**Background**

Model makers, sign makers and school workshops want to cut wood, plastics and thin aluminium on a bench. They need a desktop CNC router that takes the spindle they already own and runs from a computer. The maker is a small builder of hobby machines. It has €10,000 for tooling in all, and no staff for hand-fitting: whatever must run free of play has to be set with hand tools.

**Goals**

- Travel of 300 mm across, 420 mm front to back and 140 mm up and down.
- Carries a spindle of up to 2 kg with a 43 mm neck.
- Withstands 50 N of cutting force at the neck, in any direction.
- Moves at 50 mm/s on every axis.
- Lost motion of at most 0.1 mm per axis when new.
- Stock 120 mm high passes under everything with the tool raised and no cutter fitted.
- Chips are drawn off at the cutter through a 14 mm hose. The collet nut is 19 mm across.
- Works cost of at most €450 without spindle, at 500 machines a year.

**Constraints**

- Bench space, with all axes at their limits: 550 mm wide, 700 mm deep, 600 mm high.
- At most 16 kg, so that one person can carry it.
- Work is clamped with M6 hexagon-head bolts.
- Nothing above 60 V DC in the machine; supply from an outside mains adapter of at most 150 W.
- A stop button at the front cuts power to motors and tool outlet. Releasing it must start nothing.
- With the power off, the spindle must not sink.
- USB to the computer; a 15-pin D-sub socket for switched tools.
- Indoor use, in dust and chips.

**Design reasoning**

## What the cutter asks of each axis

The worst case is 50 N at the neck with a 2 kg spindle fitted. The vertical axis also lifts about 1.1 kg of its own parts: 50 + 3.1 × 9.81 = 80 N.

A small stepper (NEMA 17, 31 mm long) gives an estimated 0.16 N m running and 0.24 N m at rest. On a screw of 3 mm lead at 35% efficiency that is 2π × 0.35 × 0.16 / 0.003 = 117 N.

| Axis | Needed, without friction | Running | At rest |
|---|---|---|---|
| X, across | 50 N | 117 N | 175 N |
| Y, front to back | 50 N | 105 N, a tenth lost in a belt | 158 N |
| Z, vertical | 80 N | 117 N | 175 N |

At 50 mm/s the screws turn at 1,000 rpm. A screw at 35% efficiency does not run back under load, so Z needs no brake.

## Layout choices

| Choice | Taken | Rejected | Why it loses |
|---|---|---|---|
| Long travel | gantry over a fixed bed | moving bed | even a 420 mm bed sweeps 840 mm; 700 is allowed |
| Drive | 10 × 3 screws | belt on a 20-tooth pulley | 40 mm a turn gives 2π × 0.16 / 0.04 = 25 N, and Z would sink |
| Guides | rollers on ribs of the frame | six ball rails | at perhaps €40 each with carriages, over half of the €450 |
| Y screws | two, with one motor | one, at the side | cutting at the far end racks the gantry with 50 N × 331 mm |
| | | two motors | a fourth driver, and one lost step skews the gantry |

## Frame bars that are also the tracks

The frame has two Y rails, an X beam and a Z column. Each is an aluminium extrusion with two round ribs of 10 mm, and the lead screw runs midway between them. Frame, track and screw cover come from three dies. The rail covers need a fourth die. At an estimated €1,500 each, the four take €6,000 of the €10,000 for tooling.

Sixteen brass rollers of 24 mm run on the ribs, four to a set. The groove is a pointed arch that touches the rib at 45°, so a roller holds sideways as well. Two rollers of each set are fixed. Each of the other two sits on an adjuster that an M3 screw draws against its rib, so play is set with a hex key.

Worst load: with the tool raised, the force acts 210 mm above the Y screws. If one upright takes it all, rollers 51 mm apart see 50 × 210 / 51 = 206 N, plus about 55 N of weight. Each roller has two 625 bearings, with a static rating of about 0.38 kN each. The adjusters' preload comes on top, and the grooves' pressure on the aluminium ribs has still to be worked out.

## Uprights that lean back

The column stands behind the beam, and the tool plate reaches under it to the front. The beam's closed side therefore faces the chips. This puts the tool 62 mm in front of the X screw. On straight uprights it would stand outside the rollers, which are 25.5 mm either side of the feet's middle. We set the feet 52 mm forward, which leaves 10 mm.

The uprights are 12 mm plate. If the left one, which also has a cable way, takes the whole 50 N sideways, bending beside its adjuster windows is 50 × 248 / (56 × 12² / 6) = 9 MPa.

They hold the X screw 271 mm above the Y screws. At 241 mm, nozzle or tool plate would meet a rail in the lowest 24 mm of Z, within 35 mm of either end of X. The other 6 mm clear the rubber lips that stand up beside the uprights. Rails moved out by 35 mm each would also do, but the bed alone would gain 70 × 512 × 10 × 2.7×10⁻⁶ = 1.0 kg.

The beam's underside is 207 mm above the bed. The suction mouth is lower: 171 mm with the tool raised.

## Thrust and lost motion

Each screw has one bearing that takes thrust both ways. Two M3 screws hold its outer ring, and one in the journal holds the inner. No thrust reaches a motor. The 80 N in use is about a fifth of a 625's static rating, inside the quarter that so small a bearing should take axially. A stall at 175 N is nearly half, well over that quarter. Before release a preloaded pair of angular contact bearings has to be worked out in the 625's place, and that case needs testing.

The brass nuts bear on the thread's straight flanks. Plain ones would have 0.07 mm of axial play, most of the 0.1 mm allowed, and nobody could set it. All four nuts are therefore slit above the screw, and an M3 screw draws the halves together: 0.035 / tan 30° = 0.06 mm on each side takes up the play. The drag this adds has to be tested against the motors' thrust. The thrust bearing's own play comes on top, so the 0.1 mm is to be tested.

## One belt for two screws

A closed GT2 belt behind the rear plate joins both Y screws to one motor at 1:1. The motor slides 1.5 mm up and 2 mm down in its slots to tension it.

## Bed, clamps and chips

The bed is 319 × 512 × 10 mm with twelve T-slots for M6 heads. A 15 mm bed would add 319 × 512 × 5 × 2.7×10⁻⁶ = 2.2 kg and bring the machine to 17.1 kg.

A nozzle under the collar draws chips through a 24 mm mouth. At the bottom of Z the mouth is 31 mm above the bed, so the instructions must have thin stock clamped on a 25 mm board. Rubber lips close the slots through which the uprights enter the rails.

## Leads to three moving bodies

The Z motor's lead runs down the column and loops to an arm on the carriage. A 9.5 mm conduit arches from there to the left upright. Milled ways take the leads down the upright, and a bracket carries them under the rail into the base. Ribs grip the flexing conduits at both ends.

The board sits under a steel cover at the rear. A 30 V, 4 A adapter feeds it. The stop button feeds the coil of a relay that the controller must arm again. Relay, drivers, controller module and the power and USB sockets aren't in the model yet.

## Pieces and processes at 500 a year

| Pieces | Material | Process, and what it asks |
|---|---|---|
| Y rails, rail covers, X beam, Z column | 6063-T6, anodised | extruded; mostly 2 to 3.5 mm walls; slotted end holes take up scatter |
| End plates, uprights, carriage, tool and motor plates | 6061-T6, powder coated | milled; bearing seats from one face; outline corners suit a 7 mm cutter |
| Bed, suction nozzle | 6061-T6, bare | routed; milled |
| Tray, partition, duct, board cover, brackets | galvanised steel, 1 to 1.5 mm | laser cut and bent |
| Belt cover | 5052-H32, 1.5 mm, powder coated | laser cut, one bend |
| Rollers, adjusters, nuts, couplings, sleeves | brass C360 | turned from bar; nuts also slit and cross-drilled |
| Conduit holders | acetal | turned |

Motors, screws, belt, pulleys, bearings, switches, seals and fasteners are bought.

## Assembly and service

Each nut is first run on its own screw and closed with a hex key until the play is gone. Once fitted it is hard to reach, so it has to come out when wear is taken up.

Carriage, column and beam go together first. The rails and tray are screwed to the front plate, the gantry rolls in from the rear, the Y screws are wound into their nuts, and the rear plate closes the frame. Each nut swivels until its screw has lined it up, and only then is tightened.

The bed slides in last, and a stop strip clamps it. With the strip off, the bed slides out and the board can be reached.

## Check against the brief

| Target | Verdict |
|---|---|
| Travel 300 × 420 × 140 | met, also in the corners: at the bottom of Z the nozzle is 4 mm above the rails |
| 2 kg, 43 mm neck | neck fits; 2 kg lifted by estimate, the collar's grip to be tested |
| 50 N | thrust met by estimate; to be tested: the drag of the closed nuts, the thrust bearings at a stall, and stiffness, as the open beam is soft in twist; the grooves' pressure on the ribs has to be worked out, and for a stall the thrust bearings must change |
| 50 mm/s | to be tested, with the motors' torque at 1,000 rpm |
| Lost motion 0.1 mm | the thread's play is closed by the split nuts; whole axis to be tested, with the thrust bearing's own play |
| Stock 120 mm | met, 171 mm under the nozzle; the collet nut may reach 51 mm below it |
| 14 mm hose, 19 mm nut | fits; suction to be tested, as the passage narrows to 6.8 mm |
| 550 × 700 × 600 mm | met, 470 × 602 × 563 mm, with the conduit's arch |
| 16 kg | met as modelled, 14.9 kg |
| M6 clamps | met, 10 mm heads in 10.3 mm slots; 2 kN humps the thin bed by an estimated 0.2 mm, to be tested |
| 60 V, 150 W | met, 30 V and 120 W |
| Stop button | relay planned, still to be added to the board; to be tested |
| No sinking | met by the screw's efficiency, 35% where running back takes about 50%; to be tested under vibration |
| USB, D-sub 15 | D-sub met; USB comes with the controller module, which has to be placed on the board, and is to be tested |
| Dust and chips | Y screws are enclosed; X and Z tracks are open on one side, to be tested |
| Play set by hand tools | met for the rollers and the nuts; missed for the thrust bearings, whose own play is fixed until a preloaded pair replaces them |
| €450 and €10,000 | not costed: pieces, bought parts, assembly and tooling must be priced before release; roller guides, a single Y motor and shared extrusions serve them |

Two more trade-offs remain. The motors run without encoders, so a lost step goes unnoticed until the next homing. The beam is open at the rear without a seal, so its ribs need cleaning.

design.py (build123d, millimetres) builds the pieces and their assembly, and ends with product, the parts list, where each made piece names the folder of its shop programs. Its other words: bodies: what moves as one, the first standing still; joins: how the copies of a body hold; joints: a tree, each at 0 in the pose drawn; holds_by: the pair that keeps a setting, or hand, or load; couples: gears, screws, belts and cables; followers: pushed along until they touch; cables: drawn only; order: each copy with the way it comes from, and how far; show: about six seconds of the product at work; bends: pressed aside as the other moves; in_place: wound, tied or threaded where it sits; yearly: how many are made in a year; spec: the ratings, loads, sizes and flows of such a product; drives: what moves each axis; tools: tool points with their payload. Part 1 of 3:

FILE: design.py
"""Desktop three-axis gantry router, 300 x 420 x 140 mm of travel."""

import math

from build123d import *


# ---------------------------------------------------------------- axes
y_screw_x, y_screw_z = 181, 49  # the two Y screws
x_screw_z = 320  # high enough for nozzle and tool plate to pass over the rails at the bottom of Z
foot_ahead = 52  # middle of the uprights' feet in front of the X screw
z_behind = 32  # Z screw behind the X screw
tool_reach = 94  # tool axis in front of the Z screw
x_travel, y_travel, z_travel = 300, 420, 140
home_gap = 0.3  # from the home end of Y and Z to the hard stop; X stops on the heads of its motor's screws
gantry_y, carriage_x, column_z = 107, -34, 195

# ---------------------------------------------------------------- standard sizes
clear = {3: 3.4, 4: 4.5, 5: 5.5}  # clearance holes
fitted_d, port_play = 5.1, 1  # holes in which an M5 locates a roller or an extrusion, and the slot of an extrusion's second screw
pitch = {3: 0.5, 4: 0.7, 5: 0.8, 8: 1.25}
core = {3: 2.5, 4: 3.3, 5: 4.2, 8: 6.8}  # tap drills
washer_t, small_washer_t = 1, 0.5
pin_press = 0.02  # dowel holes are reamed under size
edge_break, fine_break = 0.5, 0.3  # chamfers: of the plates; of the bed's top and slots and the belt cover's free edge
cutter_r = 3.5  # inside corners of the milled plates
bearing_bore, bearing_d, bearing_w = 5, 16, 5  # 625
bearing_seat_d = bearing_d - 0.01  # N7
bearing_relief_d, bearing_relief = 12, 5.6  # room behind the inner ring
retainer_r, retainer_thread = 10.8, 5.5  # two M3 screws hold in a bearing that takes thrust
retainer_seat_d, retainer_seat = 8, 0.2  # sunk under their washers and masked with the bearing's seat, so that the washers land on its outer ring first
motor_w, motor_len, motor_holes = 42.3, 31, 31  # NEMA 17
motor_pilot_d, motor_pilot_h, motor_bore = 22, 2, 22.2
shaft_d, shaft_len, shaft_tail, shaft_flat = 5, 20, 9, 0.5
motor_lead_z = -26

# ---------------------------------------------------------------- rollers, screws and nuts
track_offset = 10  # plane of rollers and screw above the plate that carries them
rib_r = 5
roller_d, roller_w, roller_web_d = 24, 12, 13.5
rib_reach = 14  # roller axis to rib axis
groove_r, contact_angle = 5.5, 45  # the groove is a pointed arch, so that the rib bears on both its flanks
spacer_d, spacer_h, nose_d, nose_h, sleeve_bore = 12, 4, 8, 1, 5.2
ring_h = roller_w - 2 * bearing_w
roller_web = ring_h - 0.1  # thinner than the ring, so that the axle screw cannot load the balls
adjuster_d, adjuster_head_d, adjuster_head_h = 7.9, 14, 3
adjuster_grip, grip_band = 11.5, 0.05  # plate left under an adjuster's head, milled to size from the rollers' face and masked on both faces
adjuster_seat_w, adjuster_seat_len = 15, 20  # the seat in which the head slides
adjuster_play = 0.1  # longer than its grip: the axle screw clamps the bearings on the adjuster's end, and the adjuster stays free to slide
adjuster_thread, adjuster_core, draw_screw_depth, distance_ring_h = 6.3, 7.5, 2.3, 4
slot_w, slot_len, neck_end, window_len, key_window_len, window_r = 8, 10, 8, 8, 24, 1.6
lead_d, lead, lead_core, lead_root_r, thread_angle = 10, 3, 7.8, 0.85, 60  # rolled thread 10 x 3: round root, straight flanks, flat crest
collar_step_d, collar_step, coupled_len = 7.5, 1, 10.5
end_thread, end_gap, y_screw_float = 6, 0.3, 1  # M3 in the fixed end, which stops short of its washer; room at the loose end
nut_d, nut_h, nut_spigot_d, nut_spigot_h, nut_seat_d, nut_seat_h = 16, 23, 7.95, 6, 8, 6.5
nut_slit, nut_close_z, nut_close_face, nut_close_head_d = 1, 18, 4, 6  # an M3 screw across the slit closes the nut on its lead screw
nut_bore, nut_thread_d, nut_thread_tip = 8.6, 10.2, 0.7  # it bears on the straight flanks
coupling_d, coupling_hub_d, coupling_len, coupling_hub, coupling_gap = 10, 12, 28, 11, 3
coupling_screws = (6, 23)
screw_start = coupling_gap + coupling_len + 0.5  # from the motor's face to the screw's shoulder

# ---------------------------------------------------------------- base; heights from the Y screws' axis
rail_len, rail_in, rail_top, rail_bottom, rail_r = 512, -25, 46, -34, 16  # across: outward from the screw
rail_port_z, rail_small_port, port_thread = 28, (-18.5, 23.5), 14
clamp_grooves, clamp_groove_w, clamp_groove_depth = (22.5, 28, 33.5), 2.8, 2.5
cover_out, cover_wall, cover_r, cover_len = 38, 2, 10, rail_len - 0.6
cover_ports = [(31.5, 39.5), (31.5, -29)]  # set screws above and pins below: with the set screws drawn, the cover swings out and down
cover_port_d, cover_port_play = 4.2, 1  # the pins locate the cover; the set screws stand in an upright slot, which takes up the extrusion's scatter
cover_lines, cover_line_w = (12, 6, 0), 1.2
seal_half, seal_t, bead_w, bead_h, seal_lip_gap, seal_rise, seal_taper = 10, 1, 1.5, 3, 1.2, 7, 18
barb_w, barb_h, bead_squeeze = 0.4, 1.4, 0.25  # on the seal's bead
plate_t, plate_half, plate_top, plate_bottom = 8, 220, 47, -35
plate_top_r, plate_bottom_r, ear_r = 10, 8, 17
bed_t, bed_top, bed_tongue, bed_play = 10, 19, 4, 0.5
bed_over = 0.3  # longer than the rails, so that the bed stop clamps it against the rear plate
slot_pitch, slot_count, slot_band, slot_mouth, entry_len, entry_w = 50, 6, 118, 6.5, 14, 11
tee_w, tee_h, tee_depth = 10.3, 4.3, 6.8  # holds an M6 hexagon head (ISO 4017) by its flats
notch_half, notch_bottom, notch_top, stop_play = 168, 8, 29, 0.4
socket_window = (-95, 62), (-31, -12.5)  # in the rear plate; the board's warm air leaves by it
stop_button, stop_hole_d = (146, -13), 16.2  # 16 mm panel switch
spare_hole, spare_hole_d, blank_d, blank_h = (-139, -14.5), 10, 12, 0.8
foot_d, foot_h, foot_x, foot_y = 20, 15, 172, 243

# Y drive behind the rear plate
y_motor, motor_rise, motor_drop = (-136, -14), 1.5, 2  # in its slots the motor takes the belt's pitch line from 780 to 786
pulley_teeth, pulley_d, pulley_flange_d, pulley_hub, pulley_flange, pulley_face = 20, 12.22, 16, 6, 0.75, 7  # GT2
pulley_gap, pulley_len = bearing_w + distance_ring_h - plate_t, pulley_hub + pulley_face + 2 * pulley_flange
belt_w, belt_t = 6, 1
idler_d, idler_w, idler_sleeve, idler_spacer_h = 16, 6.5, 7.5, 7.5
idlers = [(y_motor[0] + s * 17, -11.5) for s in (-1, 1)]
belt_mid = pulley_gap + pulley_hub + pulley_flange + pulley_face / 2
guard_t, guard_gap, guard_play, guard_top, guard_waist, guard_bottom = 1.5, 20, 0.3, 11, -8, -25
guard_left, guard_flange_end, guard_right, guard_ear_top, guard_cut = -191, 180, 209, 23, (-105, 146)
guard_spacers = [(s * 169, z) for s in (-1, 1) for z in (0, -18)]
guard_grommets, grommet_hole = [(200, 16), (200, 0), (156, -1)], 6
angle_screws, y_switch_z, y_switch_gap = [(185.5, 9), (185.5, 17)], 9, 2
trip_pin_d, trip_pin_len, trip_collar_d, trip_shank, trip_relief, tommy_d, trip_hole_d = 4, 16, 8, 7, (3, 1.3), 2.5, 6
y_lead_hole = (149, 0)

# sheet metal under the bed; heights from the tray's floor
sheet_t = 1
tray_left, tray_right, tray_lip, tray_wall, tray_return, tray_end = -127, 156, 7, 43, 10, 253
tray_wall_half, tray_motor_cut, tray_tab_w, tray_tab_h = 154, (-113, 208), 14, 16
tray_tabs, tray_tab_hole = (-104, 107), 10
tray_tongue_end, tray_relief = 255, 2  # between the tabs the floor runs on, to give the board's rear standoffs their edge distance
tray_screws = [(-70, 22), (90, 22)]
duct_h, duct_wall, duct_foot, duct_lip, duct_open, duct_tab_screw = 26.5, -124, 14, 20, -40, (-141, 34)
duct_screws = [(-115.5, -20), (-115.5, 50)]
partition_y, partition_h, partition_top, partition_foot, partition_notch = 68, 42, 8, 14, 23
partition_screws = [(x, partition_y + 8.5) for x in (-100, 15, 130)]
conduit_d, bush_hole, conduit_hole, stop_lead_hole = 9.5, 13, (-26, 16), (78, 17)
grip_h, grip_w = 0.5, 1  # the rib that snaps into a conduit's corrugation: sloped where the conduit enters, square behind
post, post_h = (-26, -30), 30
lid_x, lid_front, lid_foot, lid_h, lid_tab_top, lid_tab_hole = (-105, 67), 105, 13, 29, 41, 36
lid_screws = [(-85, lid_front - 8), (47, lid_front - 8)]
lid_tabs = (lid_x[0] + tray_tab_w / 2, lid_x[1] - tray_tab_w / 2)
vent_at, vent_w, vent_len, vent_pitch, vent_count = (-20, 128), 4, 32, 12, 12  # air for the drivers comes in under the board cover
board_w, board_d, board_t, board_at, board_lift, clinch_hole = 150, 104, 1.6, (-20, 202), 6, 4.2
board_holes = [(sx * 70, sy * 47) for sx in (-1, 1) for sy in (-1, 1)]
sockets = {"power": -55, "usb": -20, "tool": 35}  # along the board's rear edge
lead_sockets = {"Motor": (4, 2.5, [(-62, 8), (-32, -36), (12, -36)]), "Switch": (2, 2.5, [(-14, -22), (62, 12), (-2, -22)]), "Stop": (2, 3.96, [(60, -22)])}  # ways, pitch, places
dsub_holes, dsub_inset, dsub_mid = 33.3, 9.12, 6.3  # D-sub 15
socket_d, socket_h, plug_h = 5.8, 7, 2.5  # JST XH and VH
bracket_t, bracket_y, bracket_top, bracket_bottom, bracket_len = 1.5, (-16, 0, 18), -7, -45, 70
bracket_screws, bracket_tab_y, bracket_tab_w, bracket_eye = [(-10, -15), (3, -15)], -4, 19, (60.5, -25)

# ---------------------------------------------------------------- gantry; from the X screw's axis
upright_t, head_half, foot_half, foot_below, foot_r = 12, 26, 39, 25, 6
head_top, front_knee, rear_knee, foot_knee = 50, -55, -91, -216
hump_half, hump_top, shoulder, crest_top = 8.5, 62, 33, 54
y_rollers = (25.5, 15)  # half spacing along and across the track
conduit_seat, conduit_seat_depth = (0, 54), 8
inner_way_w, outer_way_w, way_depth, way_hole_d, foil_t, foil_margin = 4, 6, 7, 7, 0.3, 2
motor_lead_hole = (4, -58)
beam_front, beam_top, beam_bottom, beam_wall, beam_rear = -24, 49, -45, 3, 5.5
beam_top_r, beam_bottom_r, web_half = 12, 14, 1.75
beam_fins = [(6.5, 2, 6), (23.5, 4, 4)]  # height, thickness, depth

# ---------------------------------------------------------------- carriage; from the X screw's axis
carriage_t, carriage_half, carriage_top, carriage_bottom, carriage_corner = 12, 39, 54, -48.5, 7
x_rollers, z_roller_x, z_nut_z = (27, 24.5), 15, 22
z_roller_z = (42, -x_rollers[1] - neck_end - slot_w / 2)  # the draw screws of the lower Z roller and the right X roller bear on two sides of one window
arm_w, holder_at, arm_end_r = 18, (-78, 93), 12
holder_d, holder_len, holder_bore, holder_spigot_d, holder_spigot, holder_hole_z = 23, 20, 12, 16, 5, 11
front_holder_turn, rear_holder_turn = 25, 90  # the way that each one's conduit leaves
holder_top, holder_press, holder_pin_depth, holder_entry = 3, 0.08, 2.5, 2  # a set screw pins each spigot; the conduit's rib lies behind the entry
lead_conduit_d = 6
key_hole_d = 3.2
switch_big = dict(length=19.8, height=10.2, thick=6.4, holes=9.5, hole_back=7.3)  # subminiature microswitch
switch_small = dict(length=12.8, height=6.5, thick=5.8, holes=6.5, hole_back=5)
plunger_d, plunger_out, plunger_stroke = 2.4, 1.6, 1
switch_slot_w, switch_shift = 2.5, 1  # each switch is set in slots, those of X and Z with a feeler gauge from the edges of the bare carriage plate
x_switch_x, z_switch_z, x_pocket, z_pocket, pocket_r, pocket_floor = -40, -47.8, (18, 21), (15, 13), 2.2, 4

# ---------------------------------------------------------------- column; from the Z screw's axis
column_len, column_half, column_back, column_front, column_r, column_wall = 244, 37, 24, -5, 14, 2.5
cap_t, cap_over, cap_nose_r, cap_lug, cap_lug_r, head_seat_d, head_seat = 8, 1, 27, (-38, -2), 5.5, 6, 2
tool_t, collar_d, collar_r, collar_ear = 12, 43, 27, -8  # 43 mm Euro neck
slit_w, clamp_x, clamp_thread = 1.5, 32, 14
nipple_at, nipple_hole, nipple_thread, nipple_pitch, nipple_bore = (-29, 24), 12.2, 12, 1, 9
nipple_base_d, nipple_base_h, nipple_h, barb_d, barb_root_d, nipple_reach = 18, 8, 20, 15, 13.5, 4
nozzle_d, nozzle_bore, nozzle_h, nozzle_neck_d, nozzle_cone, nozzle_neck = 37, 31, 14, 26, 4, 2
nozzle_mouth = 24  # leaves air round an ER11 collet nut, 19 across
nozzle_arm_w, nozzle_arm_over, nozzle_floor, passage_z, plug_len, plug_thread = 17, 11, 12, -8, 5, 10
nozzle_pin, nozzle_pin_d, nozzle_pin_len, nozzle_pin_hole = (26, 5.5), 3, 8, 3.1  # keeps the nozzle round the cutter
clip_at, clip_h, clip_t, clip_screw_y = (-42, 0, -85), 10, 1.2, 7.5  # holds the conduit on the column, from the top of which it is measured

# ---------------------------------------------------------------- worked out
upright_x = y_screw_x + track_offset  # inner faces of the uprights
seal_mid = track_offset + upright_t / 2
rail_gap = y_screw_x + rail_in
rail_rib_z, beam_rib_z, column_rib_x = y_rollers[1] + rib_reach, x_rollers[1] + rib_reach, z_roller_x + rib_reach
flank_out, flank_aside = ((groove_r - rib_r) * f(math.radians(contact_angle)) for f in (math.cos, math.sin))  # centre of a groove's flank, from the rib's axis
adjuster_len = adjuster_grip + adjuster_play
adjuster_seat = upright_t - adjuster_grip
draw_screw_z = draw_screw_depth - adjuster_seat  # from the underside of the adjuster's head
foot_z = y_screw_z - x_screw_z
beam_y = gantry_y + foot_ahead
column_y = beam_y + z_behind
cap_z = column_z + column_len
floor_z = y_screw_z + plate_bottom + sheet_t
board_z = floor_z - sheet_t + board_lift
nipple_r = math.hypot(*nipple_at)
nipple_angle = math.degrees(math.atan2(nipple_at[1], nipple_at[0]))
tool_pin = tuple(Vector(nozzle_pin).rotate(Axis.Z, nipple_angle))[:2]
column_z_top = x_screw_z + carriage_bottom - home_gap
trip_collar_h = (rail_len - y_travel) / 2 - foot_half - home_gap
bed_len = rail_len + bed_over
guard_fold = guard_top - 2 * guard_t
y_screw_len = rail_len - y_screw_float
x_screw_len = 2 * upright_x + upright_t - screw_start
z_screw_len = column_len + cap_t + tool_t - bearing_w - screw_start
journal_len, pulley_journal_len = bearing_w - end_gap, plate_t + pulley_gap + pulley_len - end_gap


def mirrored(points):
    return [(-x, *rest) for x, *rest in reversed(points)] + list(points)


def square(at, side):
    return [(at[0] + sx * side / 2, at[1] + sy * side / 2) for sx in (-1, 1) for sy in (-1, 1)]


def retainers(places):
    return [(x, y + s * retainer_r) for x, y in places for s in (-1, 1)]


y_screws = mirrored([(y_screw_x, 0)])
rail_screws = mirrored([(y_screw_x, s * rail_port_z) for s in (-1, 1)])
small_screws = mirrored([(y_screw_x + rail_small_port[0], rail_small_port[1])])
cover_catches, cover_pins = (mirrored([(y_screw_x + x, z)]) for x, z in cover_ports)
front_taps = [(x, z + floor_z - y_screw_z) for x, z in (*tray_screws, duct_tab_screw)]
rear_taps = [(x, plate_bottom + tray_tab_hole) for x in tray_tabs] + [(x, floor_z - y_screw_z + lid_tab_hole) for x in lid_tabs]
trip_hole = (y_screw_x + seal_mid, y_switch_z)
slot_xs = [(k - (slot_count - 1) / 2) * slot_pitch for k in range(slot_count)]
beam_screws = [(0, s * beam_rib_z) for s in (-1, 1)]
foot_nut = (-foot_ahead, foot_z)
foot_fixed, foot_adjusted = ([(-foot_ahead + s * y_rollers[0], foot_z + z) for s in (-1, 1)] for z in (-y_rollers[1], y_rollers[1]))
foot_taps = [(-foot_ahead + y, foot_z + z) for y, z in bracket_screws]
way_hole = (-11, -35)
inner_way = [conduit_seat, (-21, 30), (-21, -25), way_hole]
way_y = -foot_ahead + 12.5
outer_way = [way_hole, (-11, -44), motor_lead_hole, (4, -80), (way_y, foot_knee), (way_y, foot_z - foot_below)]
x_fixed, x_adjusted = ([(s * x_rollers[0], z) for s in (-1, 1)] for z in (x_rollers[1], -x_rollers[1]))
z_fixed, z_adjusted = ([(x, z) for z in z_roller_z] for x in (-z_roller_x, z_roller_x))
arm_z = carriage_top - arm_w / 2
arm_way = [(-24, 6), (-17, 14), (-17, 27), (-33, arm_z), (holder_at[0], arm_z), holder_at]
switch_way = [(0, -37), (0, -24), (-17, -14), (-24, -6)]
x_switch_screws = [(x_switch_x + switch_big["hole_back"], s * switch_big["holes"] / 2) for s in (-1, 1)]
z_switch_screws = [(s * switch_small["holes"] / 2, z_switch_z + switch_small["hole_back"]) for s in (-1, 1)]
y_switch_screws = [(y_switch_gap + switch_big["hole_back"], y_switch_z + s * switch_big["holes"] / 2) for s in (-1, 1)]
holder_pins = (holder_pin_depth, carriage_t - holder_pin_depth)
column_screws = mirrored([(column_rib_x, 0)])
# The two screws of each extrusion's end: the first locates it, and the second keeps it from turning
rail_ports = [[(x, s * rail_port_z) for s in (-1, 1)] for x, _ in y_screws]
beam_ports, cap_ports, tool_ports = [beam_screws[::-1]], [column_screws], [[(x, tool_reach) for x, _ in column_screws]]
clip_tap = (clip_screw_y, column_len / 2 + clip_at[2])
standoffs = [(board_at[0] + x, board_at[1] + y) for x, y in board_holes]
sheet_screws = duct_screws + partition_screws + lid_screws

UP = (Align.CENTER, Align.CENTER, Align.MIN)
DOWN = (Align.CENTER, Align.CENTER, Align.MAX)


# ================================================================ sketches and features
def outline(corners):
    """A face through corners (x, y) or (x, y, radius)."""
    with BuildSketch() as sketch:
        Polygon(*[c[:2] for c in corners], align=None)
        for x, y, r in (c for c in corners if len(c) > 2):
            fillet(sketch.vertices().sort_by_distance((x, y, 0))[0], r)
    return sketch.sketch


def path(points, radius=8):
    """A line through points with rounded turns."""
    with BuildLine() as line:
        FilletPolyline(*points, radius=radius)
    return line.wire()


def band(points, width):
    """What a cutter of this width leaves along a path."""
    face = Face(path(points).offset_2d(width / 2))
    return face if face.normal_at().Z > 0 else -face


def folded(points, t):
    """Section of a sheet that lies to the left of points, bent with an inside radius of one thickness."""
    runs = [(Vector(b) - Vector(a)).normalized() for a, b in zip(points, points[1:])]
    near, far = [], []
    for point, a, b in zip(points, runs[:1] + runs, runs + runs[-1:]):
        inner = Vector(point) + Vector(-a.Y - b.Y, a.X + b.X) * (t / (1 + a.dot(b)))
        turn = a.cross(b).Z
        radii = [(), ()] if abs(turn) < 1e-6 else [(2 * t,), (t,)] if turn > 0 else [(t,), (2 * t,)]
        near.append((*point, *radii[0]))
        far.append((inner.X, inner.Y, *radii[1]))
    return outline(near + far[::-1])


def prism(sketch, axis, start, end, mode=Mode.ADD):
    """Extrudes a sketch along an axis; it is drawn in the other two, in the order x, y, z."""
    plane, way = {"X": (Plane.YZ.offset(start), (1, 0, 0)), "Y": (Plane.XZ.offset(-start), (0, 1, 0)), "Z": (Plane.XY.offset(start), (0, 0, 1))}[axis]
    extrude(plane * sketch, amount=end - start, dir=way, mode=mode)


def block(xs, ys, zs, mode=Mode.ADD):
    with Locations((xs[0], ys[0], zs[0])):
        Box(xs[1] - xs[0], ys[1] - ys[0], zs[1] - zs[0], align=Align.MIN, mode=mode)


def holes(places, d, start, end, axis="Z"):
    """Round holes along an axis, between two levels."""
    with BuildSketch() as sketch:
        with Locations(*places):
            Circle(d / 2)
    prism(sketch.sketch, axis, min(start, end), max(start, end), Mode.SUBTRACT)


def turned(profile):
    """Revolves corners (radius, z) about Z."""
    revolve(Plane.XZ * outline(profile), Axis.Z)


def plate(sketch, t):
    """A milled plate with the edges of its outline and windows broken."""
    with BuildPart() as part:
        prism(sketch, "Z", 0, t)
        chamfer(part.edges().group_by(Axis.Z)[0] + part.edges().group_by(Axis.Z)[-1], edge_break)
    return part.part


def seat(places, d, face, depth):
    """Bores with a lead-in; depth is signed from the face."""
    way = math.copysign(edge_break, depth)
    holes(places, d, face, face + depth)
    with Locations(*[Plane((x, y, face + way), z_dir=(0, 0, -way)) for x, y in places]):
        Cone(d / 2, d / 2 + edge_break, edge_break, align=UP, mode=Mode.SUBTRACT)


def bearing_seats(places, face, way):
    seat(places, bearing_seat_d, face, way * bearing_w)
    holes(places, bearing_relief_d, face, face + way * bearing_relief)


def thrust_seats(places, face, way, t):
    """Seats of the bearings that take a screw's thrust both ways, with the threads of their retaining screws."""
    bearing_seats(places, face, way)
    holes(places, bearing_relief_d, 0, t)
    holes(retainers(places), retainer_seat_d, face, face + way * retainer_seat)
    holes(retainers(places), 3, face, face + way * retainer_thread)
    holes(retainers(places), core[3], face, face + way * (retainer_thread + 1))


def switch_slots(places, angle):
    with BuildSketch() as sketch:
        with Locations(*places):
            SlotCenterToCenter(2 * switch_shift, switch_slot_w, rotation=angle)
    return sketch.sketch


def port_slots(pairs):
    with BuildSketch() as sketch:
        for first, second in pairs:
            with Locations(second):
                SlotCenterToCenter(port_play, fitted_d, rotation=90 if first[0] == second[0] else 0)
    return sketch.sketch


def port_holes(pairs, t):
    holes([first for first, _ in pairs], fitted_d, 0, t)
    prism(port_slots(pairs), "Z", 0, t, Mode.SUBTRACT)


def conduit_rib(d, z):
    """Corners (radius, z) of the rib that holds a corrugated conduit, which enters from above at z."""
    return [(d / 2, z), (d / 2 - grip_h, z - grip_h), (d / 2 - grip_h, z - grip_w), (d / 2, z - grip_w)]


def ribbed_hole(mouth, d, entry, depth):
    """The seat of a conduit, down from a plane, with its rib behind a plain entry."""
    section = outline([(0, 1), (d / 2, 1), *conduit_rib(d, -entry), (d / 2, -depth), (0, -depth)])
    revolve(mouth.location * (Plane.XZ * section), Axis(mouth.origin, mouth.z_dir), mode=Mode.SUBTRACT)


def nut_seat(place, face, way, t):
    seat([place], nut_seat_d, face, way * nut_seat_h)
    holes([place], clear[5], 0, t)


def adjuster_openings(places, angle, window):
    """Slot for an adjuster, slit for its draw screw, and window for the screw's head; angle 0 draws toward +y."""
    with BuildSketch() as sketch:
        with Locations(*[Location(p, angle) for p in places]):
            SlotOverall(slot_len, slot_w, rotation=90)
            Rectangle(clear[3], neck_end + 1, align=(Align.CENTER, Align.MIN))
            add(outline([(-slot_w / 2, neck_end, window_r), (slot_w / 2, neck_end, window_r),
                         *[(s * slot_w / 2, neck_end + window, window_r if window == window_len else 3.9) for s in (1, -1)]]))
    return sketch.sketch


def adjuster_seats(places, angle):
    with BuildSketch() as sketch:
        with Locations(*[Location(p, angle) for p in places]):
            SlotOverall(adjuster_seat_len, adjuster_seat_w, rotation=90)
    return sketch.sketch


# ================================================================ base
def end_plate_outline(middle):
    return outline([(-plate_half, plate_bottom, plate_bottom_r), (plate_half, plate_bottom, plate_bottom_r),
                    *mirrored([*middle, (rail_gap, plate_top, ear_r), (plate_half, plate_top, plate_top_r)])[::-1]])


def front_plate_outline():
    return end_plate_outline([(notch_half, notch_bottom, cutter_r), (notch_half, notch_top, cutter_r), (rail_gap, notch_top)])


def rear_plate_outline():
    return end_plate_outline([(rail_gap, bed_top, cutter_r)])


def rail_fixings(outer_face, way):
    port_holes(rail_ports, plate_t)
    seat(cover_pins, 4 - pin_press, outer_face, way * plate_t)
    seat(cover_catches, 4, outer_face, way * plate_t)


def make_front_plate():
    """z = 0 is the inner face."""
    with BuildPart() as part:
        add(plate(front_plate_outline(), plate_t))
        rail_fixings(plate_t, -1)
        bearing_seats(y_screws, 0, 1)
        seat(y_screws, bearing_relief_d, plate_t, -plate_t)
        seat([stop_button], stop_hole_d, plate_t, -plate_t)
        seat([spare_hole], spare_hole_d, plate_t, -plate_t)
        holes(front_taps, 3, 0, 5)
        holes(front_taps, core[3], 0, 6)
    return part.part


def motor_slots(places, width):
    """Slots in which the Y motor moves to tension the belt."""
    with BuildSketch() as sketch:
        with Locations(*[(x, z + (motor_rise - motor_drop) / 2) for x, z in places]):
            SlotCenterToCenter(motor_rise + motor_drop, width, rotation=90)
    return sketch.sketch


def rear_plate_windows():
    (x0, x1), (z0, z1) = socket_window
    with BuildSketch() as sketch:
        add(motor_slots([y_motor], motor_bore))
        with Locations((x0, z0)):
            RectangleRounded(x1 - x0, z1 - z0, cutter_r, align=Align.MIN)
    return sketch.sketch


def make_rear_plate():
    """z = 0 is the outer face."""
    with BuildPart() as part:
        add(plate(rear_plate_outline() - rear_plate_windows(), plate_t))
        rail_fixings(0, 1)
        holes(small_screws, clear[4], 0, plate_t)
        thrust_seats(y_screws, plate_t, -1, plate_t)
        seat(y_screws, bearing_relief_d, 0, plate_t)
        prism(motor_slots(square(y_motor, motor_holes), clear[3]), "Z", 0, plate_t, Mode.SUBTRACT)
        holes(idlers, 5, 0, plate_t)
        holes(guard_spacers + rear_taps, 3, 0, plate_t)
        seat([trip_hole], trip_hole_d, 0, plate_t)
        holes([y_lead_hole], grommet_hole, 0, plate_t)
    return part.part


def bed_stop_outline():
    x, low, high = notch_half - stop_play, notch_bottom + stop_play, notch_top - stop_play
    return outline([(-x, low, cutter_r), (x, low, cutter_r), *mirrored([(rail_gap, bed_top, 2.5), (rail_gap, high, 1), (x, high, cutter_r)])[::-1]])


def make_bed_stop():
    with BuildPart() as part:
        add(plate(bed_stop_outline(), plate_t))
        holes(small_screws, clear[4], 0, plate_t)
    return part.part


def bead(width=bead_w):
    """The barbed bead of a slot seal, and its groove; x = 0 is the middle of the slot."""
    root = -seal_half
    return [(root, seal_t), (root, barb_h - bead_h), (root - barb_w, barb_h - bead_h), (root, -bead_h), (root + width, -bead_h), (root + width, 0)]


def rail_section():
    lip, ledge = seal_mid - upright_t / 2 - seal_lip_gap, bed_top - bed_t
    with BuildSketch() as sketch:
        add(outline([(rail_in + 2, rail_bottom, 2), (0, rail_bottom), (0, rail_bottom + 3), (-20.5, rail_bottom + 3, 1.5), (-20.5, ledge - 4.5, 1), (-18.5, ledge - 2.5, 1),
                     (-18.5, rail_small_port[1]), (-20, rail_small_port[1] + 3), (-20, rail_top - 3, 12), (-web_half, rail_top - 3, 2), (-web_half, rail_rib_z + 3),
                     (web_half, rail_rib_z + 3), (web_half, rail_top - 4.5, 2), (lip, rail_top - 4.5, 1), (lip, rail_top), (rail_in, rail_top, rail_r),
                     (rail_in, ledge - 2.5, 0.5), (rail_in + 2, ledge - 2.5, 0.5)]))
        with Locations((0, rail_rib_z), (0, -rail_rib_z)):
            Circle(rib_r)
        with Locations(rail_small_port):
            Circle(4.2)
            Circle(core[4] / 2, mode=Mode.SUBTRACT)
        with Locations((0, rail_port_z), (0, -rail_port_z)):
            Circle(core[5] / 2, mode=Mode.SUBTRACT)
        with Locations((rail_in, ledge)):
            Rectangle(2 * bed_tongue, bed_t + bed_play, align=(Align.CENTER, Align.MIN), mode=Mode.SUBTRACT)
        with Locations(*[(rail_in, z) for z in clamp_grooves]):
            RectangleRounded(2 * clamp_groove_depth, clamp_groove_w, 0.5, mode=Mode.SUBTRACT)
        add(outline([(seal_mid + x, rail_top + z) for x, z in bead()]), mode=Mode.SUBTRACT)
    return sketch.sketch


def tapped_ends(places, d, length):
    holes(places, d, -length / 2, port_thread - length / 2)
    holes(places, d, length / 2 - port_thread, length / 2)


def make_y_rail():
    with BuildPart() as part:
        prism(rail_section(), "Z", -rail_len / 2, rail_len / 2)
        tapped_ends([(0, rail_port_z), (0, -rail_port_z)], 5, rail_len)
        tapped_ends([rail_small_port], 4, rail_len)
    return part.part


def cover_section():
    lip, inside = seal_mid + upright_t / 2 + seal_lip_gap, cover_out - cover_wall
    (x, high), (_, low) = cover_ports
    boss = high - cover_port_play / 2 - 3.8
    with BuildSketch() as sketch:
        add(outline([(lip, rail_top), (lip, rail_top - 4.5, 0.5), (x - 3.8, rail_top - 4.5, 0.5), (x - 3.8, boss, 3.5), (inside, boss, 1.5), (inside, low + 4, 1.5),
                     (x - 4, low + 4, 4), (x - 4, rail_bottom, 4), (cover_out, rail_bottom, 5), (cover_out, rail_top, cover_r)]))
        with Locations((x, high)):
            SlotCenterToCenter(cover_port_play, cover_port_d, rotation=90, mode=Mode.SUBTRACT)
        with Locations((x, low)):
            Circle(cover_port_d / 2, mode=Mode.SUBTRACT)
        with Locations(*[(cover_out, z) for z in cover_lines]):
            Circle(cover_line_w / 2, mode=Mode.SUBTRACT)
        add(outline([(seal_mid - x, rail_top + z) for x, z in bead()]), mode=Mode.SUBTRACT)
    return sketch.sketch


def make_rail_cover():
    with BuildPart() as part:
        prism(cover_section(), "Z", -cover_len / 2, cover_len / 2)
    return part.part


def make_slot_seal(side):
    """A rubber lip on a bead. x = 0 is the middle of the slot."""
    face, root = -upright_t / 2 - foil_t - 0.1, bead(bead_w + bead_squeeze)
    flat = [*root, (face, 0), (-0.05, 0), (-0.05, seal_t), (face - seal_t, seal_t)]
    lifted = [*root, (face, 0), (face, seal_rise), (face - seal_t, seal_rise), (face - seal_t, seal_t)]  # it is straight and rises wherever the upright passes
    near, far = gantry_y - foot_half - 0.5, gantry_y + foot_half + 0.5
    stations = [(-rail_len / 2, flat), (near - seal_taper, flat), (near, lifted), (far, lifted), (far + seal_taper, flat), (rail_len / 2, flat)]
    with BuildPart() as part:
        loft([Face(Wire.make_polygon([(-side * x, y, z) for x, z in section])) for y, section in stations], ruled=True)
    return part.part


def make_bed():
    """z = 0 is the top."""
    with BuildPart() as part:
        Box(2 * (rail_gap + bed_tongue - bed_play), bed_len, bed_t, align=DOWN)
        ends = [Location((x, s * (slot_band + slot_mouth) / 2), 90 * s) for x in slot_xs for s in (-1, 1)]
        for width, top, bottom in ((slot_mouth, 0, -tee_depth), (tee_w, tee_h - tee_depth, -tee_depth)):
            with BuildSketch() as slots:
                with Locations(*ends):
                    with Locations((bed_len / 4, 0)):
                        SlotCenterToCenter(bed_len / 2, width)
            prism(slots.sketch, "Z", bottom, top, Mode.SUBTRACT)
        with BuildSketch() as entries:
            with Locations(*[(x, s * bed_len / 2) for x in slot_xs for s in (-1, 1)]):
                RectangleRounded(entry_w, 2 * entry_len, slot_mouth / 2)
        prism(entries.sketch, "Z", -tee_depth, 0, Mode.SUBTRACT)
        chamfer(part.edges().group_by(Axis.Z)[-1], fine_break)
    return part.part


def make_tray():
    """z = 0 is the underside."""
    end, t = rail_len / 2, sheet_t
    with BuildPart() as part:
        prism(folded([(tray_left, tray_lip), (tray_left, 0), (tray_right, 0), (tray_right, tray_lip)], t), "Y", -tray_end, tray_end)
        prism(folded([(tray_return - end, tray_wall), (-end, tray_wall), (-end, 0), (-tray_end, 0)], t), "X", -tray_wall_half, tray_wall_half)
        block((-tray_wall_half, tray_left + 2 * t), (-end, -tray_end), (0, tray_lip + t), Mode.SUBTRACT)
        block((tray_left, tray_motor_cut[0]), (tray_motor_cut[1], end), (0, tray_lip), Mode.SUBTRACT)
        for x in tray_tabs:
            prism(folded([(tray_end, 0), (end, 0), (end, tray_tab_h)], t), "X", x - tray_tab_w / 2, x + tray_tab_w / 2)
        beside = tray_tab_w / 2 + tray_relief
        block((tray_tabs[0] + beside, tray_tabs[1] - beside), (tray_end, tray_tongue_end), (0, t))
        x, z = stop_button[0], stop_button[1] - plate_bottom
        prism(outline([(x - 12, z - 12, 4), (tray_right, z - 12), (tray_right, z + 12), (x - 12, z + 12, 4)]), "Y", -end, t - end, Mode.SUBTRACT)
        holes([(spare_hole[0], spare_hole[1] - plate_bottom)], blank_d, -end, t - end, "Y")
        holes([(x, z - plate_bottom) for x, z in front_taps], clear[3], -end, t - end, "Y")
        holes([(x, tray_tab_hole) for x in tray_tabs], clear[3], end - t, end, "Y")
        holes(sheet_screws + standoffs, clinch_hole, 0, t)
        holes([post], clear[3], 0, t)
        with BuildSketch():
            with Locations(vent_at):
                with GridLocations(vent_pitch, 0, vent_count, 1):
                    SlotOverall(vent_len, vent_w, rotation=90)
        extrude(amount=t, mode=Mode.SUBTRACT)
    return part.part


def make_cable_duct():
    t, top, front = sheet_t, duct_h - sheet_t, sheet_t - rail_len / 2
    with BuildPart() as part:
        prism(folded([(-rail_gap + 0.5, top), (duct_wall, top), (duct_wall, 0), (duct_wall + duct_foot, 0)], t), "Y", front + 3, partition_y - 0.5)
        block((duct_wall, duct_wall + duct_foot), (front, duct_open), (0, duct_lip), Mode.SUBTRACT)
        prism(folded([(duct_wall, duct_open), (duct_wall, duct_open - 3), (duct_wall + 8, duct_open - 11)], t), "Z", 6, duct_lip - 3)
        prism(folded([(front, duct_tab_screw[1] + 5), (front, top), (front + 3, top)], t), "X", duct_tab_screw[0] - 10, duct_tab_screw[0] + 10)
        holes([duct_tab_screw], clear[3], front, front + t, "Y")
        holes(duct_screws, clear[3], 0, t)
    return part.part


def make_partition():
    t, y, half = sheet_t, partition_y, rail_gap - 1
    with BuildPart() as part:
        prism(folded([(y - partition_top, partition_h - t), (y, partition_h - t), (y, 0), (y + partition_foot, 0)], t), "X", -half, half)
        block((-half, duct_wall), (y, y + partition_foot), (0, partition_notch), Mode.SUBTRACT)
        block((half - 2, half), (y, y + partition_foot), (0, tray_lip + t), Mode.SUBTRACT)
        holes([conduit_hole], bush_hole, y, y + t, "Y")
        holes([stop_lead_hole], grommet_hole, y, y + t, "Y")
        holes(partition_screws, clear[3], 0, t)
    return part.part


def make_board_cover():
    t, end = sheet_t, rail_len / 2
    with BuildPart() as part:
        prism(folded([(lid_front - lid_foot, 0), (lid_front, 0), (lid_front, lid_h - t), (end, lid_h - t), (end, lid_tab_top)], t), "X", *lid_x)
        block((lid_x[0] + tray_tab_w, lid_x[1] - tray_tab_w), (tray_end, end), (0, lid_tab_top), Mode.SUBTRACT)
        holes([(x, lid_tab_hole) for x in lid_tabs], clear[3], end - t, end, "Y")
        holes([conduit_hole], bush_hole, lid_front - t, lid_front, "Y")
        holes(lid_screws, clear[3], 0, t)
    return part.part


def make_control_board():
    with BuildPart() as part:
        with BuildSketch():
            Rectangle(board_w, board_d)
            with Locations(*board_holes):
                Circle(1.6, mode=Mode.SUBTRACT)
            with Locations(*[(sockets["tool"] + s * dsub_holes / 2, board_d / 2 - dsub_inset) for s in (-1, 1)]):
                Circle(1.6, mode=Mode.SUBTRACT)
            _, stop_pitch, [(x, y)] = lead_sockets["Stop"]
            with Locations(*[(x + s * stop_pitch / 2, y) for s in (-1, 1)]):
                Circle(0.85, mode=Mode.SUBTRACT)
        extrude(amount=board_t)
    return part.part


def belt_cover_wall():
    end, fold = guard_flange_end, guard_fold
    return outline([(guard_left, fold), (guard_left, guard_bottom, 6), (guard_cut[0] - 10, guard_bottom, 6), (guard_cut[0], guard_waist, 6), (guard_cut[1], guard_waist, 6),
                    (guard_cut[1] + 10, guard_bottom, 6), (guard_right, guard_bottom, 4), (guard_right, guard_ear_top, 4), (end + 2, guard_ear_top, 3),
                    (end + 2, fold - 2, 0.9), (end, fold - 2, 0.9), (end, fold)])


def make_belt_cover():
    """y = 0 is the rear plate's outer face, z = 0 the Y screws' axis. The wall's free edge is broken on both faces after bending."""
    t = guard_t
    with BuildPart() as part:
        prism(belt_cover_wall(), "Y", guard_gap, guard_gap + t)
        prism(folded([(guard_play, guard_top - t), (guard_gap, guard_top - t), (guard_gap, guard_fold - 1)], t), "X", guard_left, guard_flange_end)
        holes(guard_spacers + angle_screws, clear[3], guard_gap, guard_gap + t, "Y")
        holes(guard_grommets, grommet_hole, guard_gap, guard_gap + t, "Y")
    return part.part


angle_x = trip_hole[0] - switch_big["thick"] / 2


def make_switch_angle():
    with BuildPart() as part:
        prism(folded([(angle_x, guard_play), (angle_x, guard_gap), (guard_flange_end + 1, guard_gap)], guard_t), "Z", y_switch_z - 12, y_switch_z + 12)
        holes(angle_screws, clear[3], guard_gap - guard_t, guard_gap, "Y")
        prism(switch_slots(y_switch_screws, 0), "X", angle_x - guard_t, angle_x, Mode.SUBTRACT)
    return part.part


# ================================================================ gantry
def upright_outline(crown):
    low, front, rear = foot_z - foot_below, -foot_ahead - foot_half, -foot_ahead + foot_half
    return outline([(-head_half, head_top, 12), (-head_half, front_knee, 20), (front, foot_knee, 20), (front, low, foot_r), (rear, low, foot_r),
                    (rear, foot_knee, cutter_r), (head_half, rear_knee, 20), *crown])


def left_upright_outline():
    return upright_outline([(head_half, shoulder, 8), (hump_half, shoulder, cutter_r), (hump_half, hump_top, 8), (-hump_half, hump_top, 8), (-hump_half, head_top, cutter_r)])


def right_upright_outline():
    return upright_outline([(head_half, head_top, 10), (9, head_top, cutter_r), (6, crest_top, 3), (-8, crest_top, 3), (-11, head_top, cutter_r)])


def upright_fixings(inner_face, way):
    port_holes(beam_ports, upright_t)
    holes(foot_fixed, fitted_d, 0, upright_t)
    prism(adjuster_openings(foot_adjusted, 0, key_window_len), "Z", 0, upright_t, Mode.SUBTRACT)
    prism(adjuster_seats(foot_adjusted, 0), "Z", *sorted(inner_face + way * z for z in (adjuster_grip, upright_t)), Mode.SUBTRACT)
    nut_seat(foot_nut, inner_face, way, upright_t)


def make_left_upright():
    """z = 0 is the outer face."""
    t = upright_t
    with BuildPart() as part:
        add(plate(left_upright_outline(), t))
        upright_fixings(t, -1)
        seat([(0, 0)], motor_bore, 0, t)
        holes(square((0, 0), motor_holes), clear[3], 0, t)
        ribbed_hole(Plane((*conduit_seat, t)), conduit_d, 0, conduit_seat_depth)  # rib
        prism(band(inner_way, inner_way_w), "Z", t - way_depth, t, Mode.SUBTRACT)  # cable ways
        prism(band(outer_way, outer_way_w), "Z", 0, way_depth, Mode.SUBTRACT)
        holes([way_hole], way_hole_d, 0, t)
        holes(foot_taps, 3, 0, t)
    return part.part


def make_right_upright():
    """z = 0 is the inner face."""
    rear, trip = -foot_ahead + foot_half, [(foot_z + y_switch_z, upright_t / 2)]
    with BuildPart() as part:
        add(plate(right_upright_outline(), upright_t))
        upright_fixings(0, 1)
        thrust_seats([(0, 0)], 0, 1, upright_t)
        holes(trip, 4, rear - trip_shank - 1.5, rear, "X")
        holes(trip, core[4], rear - trip_shank - 3, rear, "X")
    return part.part


def make_upright_foil():
    with BuildPart() as part:
        prism(band(outer_way, outer_way_w + 2 * foil_margin), "Z", 0, foil_t)
        block((way_y - 10, way_y + 10), (foot_z - 50, foot_z + bracket_top + 0.5), (0, foil_t), Mode.SUBTRACT)
        holes([motor_lead_hole], lead_conduit_d + 0.5, 0, foil_t)
    return part.part


def make_cable_bracket():
    """x = 0 is the left upright's outer face; y and z are from its nut."""
    t, (front, root, rear) = bracket_t, bracket_y
    with BuildPart() as part:
        prism(folded([(-t, bracket_top), (-t, bracket_bottom), (bracket_len, bracket_bottom)], t), "Y", root, rear)
        block((-t, 0), (front, root), (bracket_screws[0][1] - 8, bracket_top))
        prism(folded([(bracket_tab_y, bracket_eye[1] + bracket_tab_w / 2), (bracket_tab_y, bracket_bottom), (root, bracket_bottom)], t), "X", bracket_len - bracket_tab_w, bracket_len)
        holes(bracket_screws, clear[3], -t, 0, "X")
        holes([bracket_eye], bush_hole, bracket_tab_y, bracket_tab_y + t, "Y")
    return part.part


def beam_section():
    inside, roof, sill = beam_front + beam_wall, beam_top - beam_wall, beam_bottom + beam_wall
    with BuildSketch() as sketch:
        add(outline([(beam_front, beam_bottom, beam_bottom_r), (beam_rear, beam_bottom, 0.5), (beam_rear, sill - 1, 0.5), (web_half, sill), (inside, sill, beam_bottom_r - beam_wall),
                     (inside, roof, beam_top_r - beam_wall), (-web_half, roof, 1.5), (-web_half, beam_rib_z + 3), (web_half, beam_rib_z + 3), (web_half, roof, 1.5), (beam_rear, roof + 1, 0.5),
                     (beam_rear, beam_top + 1.5, 0.5), (beam_rear - 1.5, beam_top + 1.5, 0.5), (2, beam_top, 1), (-3, beam_top, 1), (-5, beam_top + 1.5, 0.5), (-7, beam_top + 1.5, 0.5),
                     (-7, beam_top, 0.5), (beam_front, beam_top, beam_top_r)]))
        for height, thick, depth in beam_fins:
            with Locations((inside - 1, height), (inside - 1, -height)):
                RectangleRounded(depth + 1, thick, 0.6, align=(Align.MIN, Align.CENTER))
        with Locations(*beam_screws):
            Circle(rib_r)
            Circle(core[5] / 2, mode=Mode.SUBTRACT)
    return sketch.sketch


def make_x_beam():
    with BuildPart() as part:
        prism(beam_section(), "Z", -upright_x, upright_x)
        tapped_ends(beam_screws, 5, 2 * upright_x)
    return part.part


# ================================================================ carriage
def carriage_outline():
    w, c, (x, z) = carriage_half, carriage_corner, holder_at
    with BuildSketch() as sketch:
        add(outline([(c - w, carriage_bottom), (w - c, carriage_bottom), (w, carriage_bottom + c), (w, carriage_top - c), (w - c, carriage_top), (x + arm_w / 2, carriage_top, cutter_r),
                     (x + arm_w / 2, z), (x - arm_w / 2, z), (x - arm_w / 2, carriage_top - arm_w, 10), (-w, carriage_top - arm_w, cutter_r), (-w, carriage_bottom + c)]))
        with Locations(holder_at):
            Circle(arm_end_r)
        fillet(sketch.vertices().filter_by_position(Axis.Y, z - arm_end_r, z - 1), cutter_r)
    return sketch.sketch


def carriage_openings():
    with BuildSketch() as sketch:
        add(adjuster_openings(x_adjusted, 180, window_len))
        add(adjuster_openings(z_adjusted, -90, window_len))
    return sketch.sketch


def switch_pockets():
    with BuildSketch() as sketch:
        with Locations((-carriage_half, 0)):
            RectangleRounded(2 * x_pocket[0], x_pocket[1], pocket_r)
        with Locations((0, carriage_bottom)):
            RectangleRounded(z_pocket[0], 2 * z_pocket[1], pocket_r)
    return sketch.sketch


def carriage_slots():
    return switch_slots(x_switch_screws, 0) + switch_slots(z_switch_screws, 90)


def make_carriage_plate():
    """z = 0 is the rear face, which carries the Z rollers."""
    t = carriage_t
    with BuildPart() as part:
        add(plate(carriage_outline(), t))
        holes(x_fixed + z_fixed, fitted_d, 0, t)
        prism(carriage_openings(), "Z", 0, t, Mode.SUBTRACT)
        prism(adjuster_seats(x_adjusted, 180), "Z", 0, t - adjuster_grip, Mode.SUBTRACT)
        prism(adjuster_seats(z_adjusted, -90), "Z", adjuster_grip, t, Mode.SUBTRACT)
        nut_seat((0, 0), t, -1, t)
        nut_seat((0, z_nut_z), 0, 1, t)
        holes([holder_at], holder_spigot_d, 0, t)
        holes([(holder_at[1], z) for z in holder_pins], 3, holder_at[0] - arm_end_r, holder_at[0], "X")
        prism(switch_pockets(), "Z", pocket_floor, t, Mode.SUBTRACT)
        for way in (arm_way, switch_way):
            prism(band(way, inner_way_w), "Z", t - way_depth, t, Mode.SUBTRACT)
        prism(carriage_slots(), "Z", 0, t, Mode.SUBTRACT)
        holes([(x, draw_screw_depth) for x, _ in x_adjusted], key_hole_d, carriage_bottom, -x_rollers[1] - neck_end - window_len + 1, "Y")
        holes([(z, t - draw_screw_depth) for z in z_roller_z], key_hole_d, z_roller_x + neck_end + window_len - 1, carriage_half, "X")
    return part.part


def make_arm_foil():
    with BuildPart() as part:
        prism(band([(-40, arm_z), *arm_way[-2:]], arm_w - 2 * foil_margin), "Z", 0, foil_t)
        holes([holder_at], holder_d + 0.5, 0, foil_t)
    return part.part


def make_holder(hole_d, turn):
    """A cap on the carriage arm that takes the end of a conduit; z = 0 is its shoulder, and the conduit leaves along x."""
    r, spigot, bore = holder_d / 2, (holder_spigot_d + holder_press) / 2, holder_bore / 2
    with BuildPart() as part:
        turned([(bore, -holder_spigot), (spigot - edge_break, -holder_spigot), (spigot, edge_break - holder_spigot), (spigot, 0), (r, 0), (r, holder_len - 1), (r - 1, holder_len),
                (0, holder_len), (0, holder_len - holder_top), (bore, holder_len - holder_top)])
        ribbed_hole(Plane((r, 0, holder_hole_z), x_dir=(0, 0, 1), z_dir=(1, 0, 0)), hole_d, holder_entry, r)
        with Locations(Rot(0, 0, 180 - turn) * Pos(0, 0, -holder_pin_depth) * Rot(0, 90, 0)):
            Cylinder(key_hole_d / 2, r, align=UP, mode=Mode.SUBTRACT)
    return part.part


# ================================================================ column
def column_section():
    w, inside = column_half, column_back - column_wall
    half = [(w - column_wall, inside, column_r - column_wall), (w - column_wall, 3, 0.8), (column_rib_x + 2, 3), (column_rib_x + 2, 0), (w - 1.5, 0, 0.8),
            (w - 1.5, column_front, 0.5), (w, column_front, 0.5), (w, column_back, column_r)]
    with BuildSketch() as sketch:
        add(outline(mirrored(half)))
        with Locations(*column_screws):
            Circle(rib_r)
            Circle(core[5] / 2, mode=Mode.SUBTRACT)
    return sketch.sketch


def make_z_column():
    with BuildPart() as part:
        prism(column_section(), "Z", -column_len / 2, column_len / 2)
        tapped_ends(column_screws, 5, column_len)
        holes([clip_tap], 3, -column_half, column_wall + 1 - column_half, "X")
    return part.part


def cap_outline():
    w, front, lug = column_half + cap_over, column_front - 2.5, cap_lug[0] - cap_lug_r
    with BuildSketch() as sketch:
        add(outline([(w, front, 2), (w, column_back + cap_over, column_r), (-w, column_back + cap_over, column_r), (-w, cap_lug[1] + 11, cutter_r), (lug, cap_lug[1] + 3, 4), (lug, front, 5)]))
        add(Circle(cap_nose_r, mode=Mode.PRIVATE) & outline([(-w, 0), (-w, -w), (w, -w), (w, 0)]))
        fillet([v for v in sketch.vertices() if abs(v.Y - front) < 0.01 and abs(v.X) < cap_nose_r], cutter_r)
    return sketch.sketch


def make_z_motor_plate():
    """z = 0 is the underside."""
    with BuildPart() as part:
        add(plate(cap_outline(), cap_t))
        seat([(0, 0)], motor_bore, cap_t, -cap_t)
        holes(square((0, 0), motor_holes), clear[3], 0, cap_t)
        holes(square((0, 0), motor_holes), head_seat_d, 0, head_seat)
        port_holes(cap_ports, cap_t)
        holes([cap_lug], lead_conduit_d, 0, cap_t)
    return part.part


def tool_plate_outline():
    w, back = column_half + cap_over, tool_reach + column_back + cap_over
    with BuildSketch() as sketch:
        add(outline([(-w, collar_ear, 1), (w, collar_ear, 1), (w, back, column_r), (-w, back, column_r)]))
        Circle(collar_r)
        fillet([v for v in sketch.vertices() if abs(v.Y - collar_ear) < 0.01 and abs(v.X) < collar_r], cutter_r)
    return sketch.sketch

def make_tool_plate():
    """The origin is on the tool axis, in the underside."""
    t, across = tool_t, [(clamp_x, tool_t / 2)]
    with BuildPart() as part:
        add(plate(tool_plate_outline(), t))
        seat([(0, 0)], collar_d, t, -t)
        thrust_seats([(0, tool_reach)], 0, 1, t)
        holes([tool_pin], nozzle_pin_d - pin_press, 0, nozzle_pin_len / 2 + 0.5)
        holes([tool_pin], nozzle_pin_d - 0.2, 0, nozzle_pin_len / 2 + 1.5)
        port_holes(tool_ports, t)
        holes([nipple_at], nipple_hole, 0, t)
        block((0, column_half + 1), (0, slit_w), (0, t), Mode.SUBTRACT)
        holes(across, clear[4], collar_ear, 0, "Y")
        holes(across, 4, 0, clamp_thread, "Y")
        holes(across, core[4], 0, clamp_thread + 2, "Y")
    return part.part


def nipple_profile():
    r, root, barb, bore, end = nipple_base_d / 2, barb_root_d / 2, barb_d / 2, nipple_bore / 2, -tool_t - nipple_reach
    mid = (nipple_base_h + nipple_h) / 2
    return [(bore, nipple_h), (root, nipple_h), (barb, mid + 2), (barb, mid + 1), (root, mid + 1), (root, mid - 1), (barb, nipple_base_h + 3), (barb, nipple_base_h + 2), (root, nipple_base_h + 2),
            (root, nipple_base_h), (r - 1, nipple_base_h), (r, nipple_base_h - 1), (r, 0), (nipple_thread / 2, 0), (nipple_thread / 2, end + 0.7), (nipple_thread / 2 - 0.7, end), (bore, end)]


def make_hose_nipple():
    """z = 0 is its shoulder; the shank has M12 x 1."""
    with BuildPart() as part:
        turned(nipple_profile())
    return part.part


def nozzle_outline():
    with BuildSketch() as sketch:
        add(outline([(0, -nozzle_arm_w / 2), (nipple_r + nozzle_arm_over, -nozzle_arm_w / 2, 7), (nipple_r + nozzle_arm_over, nozzle_arm_w / 2, 7), (0, nozzle_arm_w / 2)]))
        Circle(nozzle_d / 2)
        fillet([v for v in sketch.vertices() if abs(abs(v.Y) - nozzle_arm_w / 2) < 0.01 and v.X < nozzle_d / 2], cutter_r)
    return sketch.sketch


def make_suction_nozzle():
    """z = 0 is the top; its arm lies along x."""
    neck, bore, mouth, low, end = nozzle_neck_d / 2, nozzle_bore / 2, nozzle_mouth / 2, -nozzle_h - nozzle_cone - nozzle_neck, nipple_r + nozzle_arm_over
    with BuildPart() as part:
        prism(nozzle_outline(), "Z", -nozzle_h, 0)
        turned([(0, -nozzle_h), (neck + nozzle_cone, -nozzle_h), (neck, -nozzle_h - nozzle_cone), (neck, low), (0, low)])
        revolve(Plane.XZ * outline([(0, 0), (bore, 0), (bore, -nozzle_floor), (mouth, mouth - bore - nozzle_floor), (mouth, low), (0, low)]), Axis.Z, mode=Mode.SUBTRACT)
        holes([(nipple_r, 0)], nipple_thread - nipple_pitch, -nozzle_floor, 0)
        holes([(nipple_r, 0)], nipple_thread, -nipple_reach - 2, 0)
        holes([nozzle_pin], nozzle_pin_hole, -nozzle_pin_len / 2 - 0.3, 0)
        holes([(0, passage_z)], core[8], 0, end, "X")
        holes([(0, passage_z)], 8, end - plug_thread, end, "X")
    return part.part


# ================================================================ turned pieces
def make_roller():
    """z = 0 is its middle plane."""
    r, w, bore, c = roller_d / 2, roller_w / 2, bearing_seat_d / 2, 0.3
    with BuildPart() as part:
        with BuildSketch(Plane.XZ):
            side = [(roller_web_d / 2, roller_web / 2), (bore, roller_web / 2), (bore, w - c), (bore + c, w), (r - edge_break, w), (r, w - edge_break)]
            Polygon(*[(x, -z) for x, z in side], *side[::-1], align=None)
            with BuildSketch(mode=Mode.SUBTRACT):
                with Locations((rib_reach + flank_out, flank_aside)):
                    Circle(groove_r)
                with Locations((rib_reach + flank_out, -flank_aside)):
                    Circle(groove_r, mode=Mode.INTERSECT)
        revolve(axis=Axis.Z)
    return part.part


def make_roller_spacer():
    with BuildPart() as part:
        turned([(sleeve_bore / 2, 0), (spacer_d / 2, 0), (spacer_d / 2, spacer_h - nose_h), (nose_d / 2, spacer_h - nose_h), (nose_d / 2, spacer_h), (sleeve_bore / 2, spacer_h)])
    return part.part


def make_sleeve(height):
    with BuildPart() as part:
        Cylinder(nose_d / 2, height, align=UP)
        Hole(sleeve_bore / 2)
    return part.part


def make_adjuster():
    """z = 0 is the underside of its head. Its draw screw sets and holds the roller's preload from outside, and the preload cocks head and spacer against the plate."""
    r, head = adjuster_d / 2, adjuster_head_d / 2
    with BuildPart() as part:
        turned([(0, -adjuster_head_h), (head, -1), (head, 0), (r, 0), (r, adjuster_len - edge_break), (r - edge_break, adjuster_len), (0, adjuster_len)])
        holes([(0, 0)], 5, adjuster_len - adjuster_thread, adjuster_len)
        holes([(0, 0)], core[5], adjuster_len - adjuster_core, adjuster_len)
        holes([(0, draw_screw_z)], 3, -r, r, "Y")
    return part.part


def thread_groove(axis, floor, mouth_r):
    """One turn of a groove of the 10 x 3 thread, about the z of a plane and starting toward its x; floor has the corners from which the flanks rise."""
    floor_r, floor_half = floor[0][:2]
    mouth_half = floor_half + abs(mouth_r - floor_r) * math.tan(math.radians(thread_angle / 2))
    with BuildPart() as part:
        with BuildSketch(Plane(axis.origin, x_dir=axis.x_dir, z_dir=-axis.y_dir)):
            add(outline([*floor, (mouth_r, -mouth_half), (mouth_r, mouth_half)]))
        with BuildLine():
            add(axis * Edge.make_helix(lead, lead, mouth_r))
        sweep(is_frenet=True)
    return part.part


def make_lead_nut():
    """z = 0 is its seat; the thread for the 10 x 3 screw runs along x."""
    r, spigot = nut_d / 2, nut_spigot_d / 2
    groove = thread_groove(Plane.YZ, [(nut_thread_d / 2, s * nut_thread_tip / 2) for s in (1, -1)], nut_bore / 2 - 0.1)
    with BuildPart() as part:
        turned([(0, -nut_spigot_h), (spigot - edge_break, -nut_spigot_h), (spigot, edge_break - nut_spigot_h), (spigot, 0), (r, 0), (r, nut_h - 1), (r - 1, nut_h), (0, nut_h)])
        holes([(0, track_offset)], nut_bore, -r, r, "X")
        for k in range(-4, 4):
            with Locations((k * lead, 0, track_offset)):
                add(groove, mode=Mode.SUBTRACT)
        holes([(0, 0)], 5, -nut_spigot_h, track_offset - lead_d / 2 - 0.5)
        holes([(0, 0)], core[5], -nut_spigot_h, track_offset)
        block((-r - 1, r + 1), (-nut_slit / 2, nut_slit / 2), (track_offset, nut_h + 1), Mode.SUBTRACT)
        holes([(0, nut_close_z)], 3, -r - 1, 0, "Y")
        holes([(0, nut_close_z)], clear[3], 0, nut_close_face, "Y")
        holes([(0, nut_close_z)], nut_close_head_d, nut_close_face, r + 1, "Y")
    return part.part


def make_coupling():
    """z = 0 is the motor's end."""
    r, hub, bore, c = coupling_d / 2, coupling_hub_d / 2, shaft_d / 2, 0.3
    with BuildPart() as part:
        turned([(bore + c, 0), (hub - c, 0), (hub, c), (hub, coupling_hub), (r, coupling_hub), (r, coupling_len - c), (r - c, coupling_len), (bore + c, coupling_len), (bore, coupling_len - c), (bore, c)])
        holes([(0, z) for z in coupling_screws], 3, 0, hub, "X")
    return part.part


def make_trip_pin():
    """Its nose presses the Y home switch, and its collar is the hard stop. z = 0 is its shoulder; the shank has M4."""
    r, collar, neck, c = trip_pin_d / 2, trip_collar_d / 2, trip_relief[0] / 2, edge_break
    with BuildPart() as part:
        turned([(0, -trip_shank), (r - c, -trip_shank), (r, c - trip_shank), (r, -trip_relief[1]), (neck, -trip_relief[1]), (neck, 0), (collar, 0), (collar, trip_collar_h), (r, trip_collar_h),
                (r, trip_pin_len - c), (r - c, trip_pin_len), (0, trip_pin_len)])
        holes([(0, trip_collar_h / 2)], tommy_d, -collar, collar, "X")
    return part.part


# ================================================================ bought parts
def rolled_thread(turns):
    """One lead of the thread, repeated; its crest starts toward +x."""
    apex = lead_core / 2 + lead_root_r - lead_root_r / math.sin(math.radians(thread_angle / 2))
    groove = thread_groove(Plane.XY, [(apex, 0, lead_root_r)], lead_d / 2 + 0.1)
    with BuildPart() as one:
        Cylinder(lead_d / 2, lead, align=UP, rotation=(0, 0, 90))
        for k in (-1.5, -0.5, 0.5):
            with Locations((0, 0, k * lead)):
                add(groove, mode=Mode.SUBTRACT)
    start, end = ends = one.faces().filter_by(GeomType.PLANE).sort_by(Axis.Z)
    return Solid(Shell([start, *[Pos(0, 0, k * lead) * face for k in range(turns) for face in one.faces() - ends], Pos(0, 0, (turns - 1) * lead) * end]))
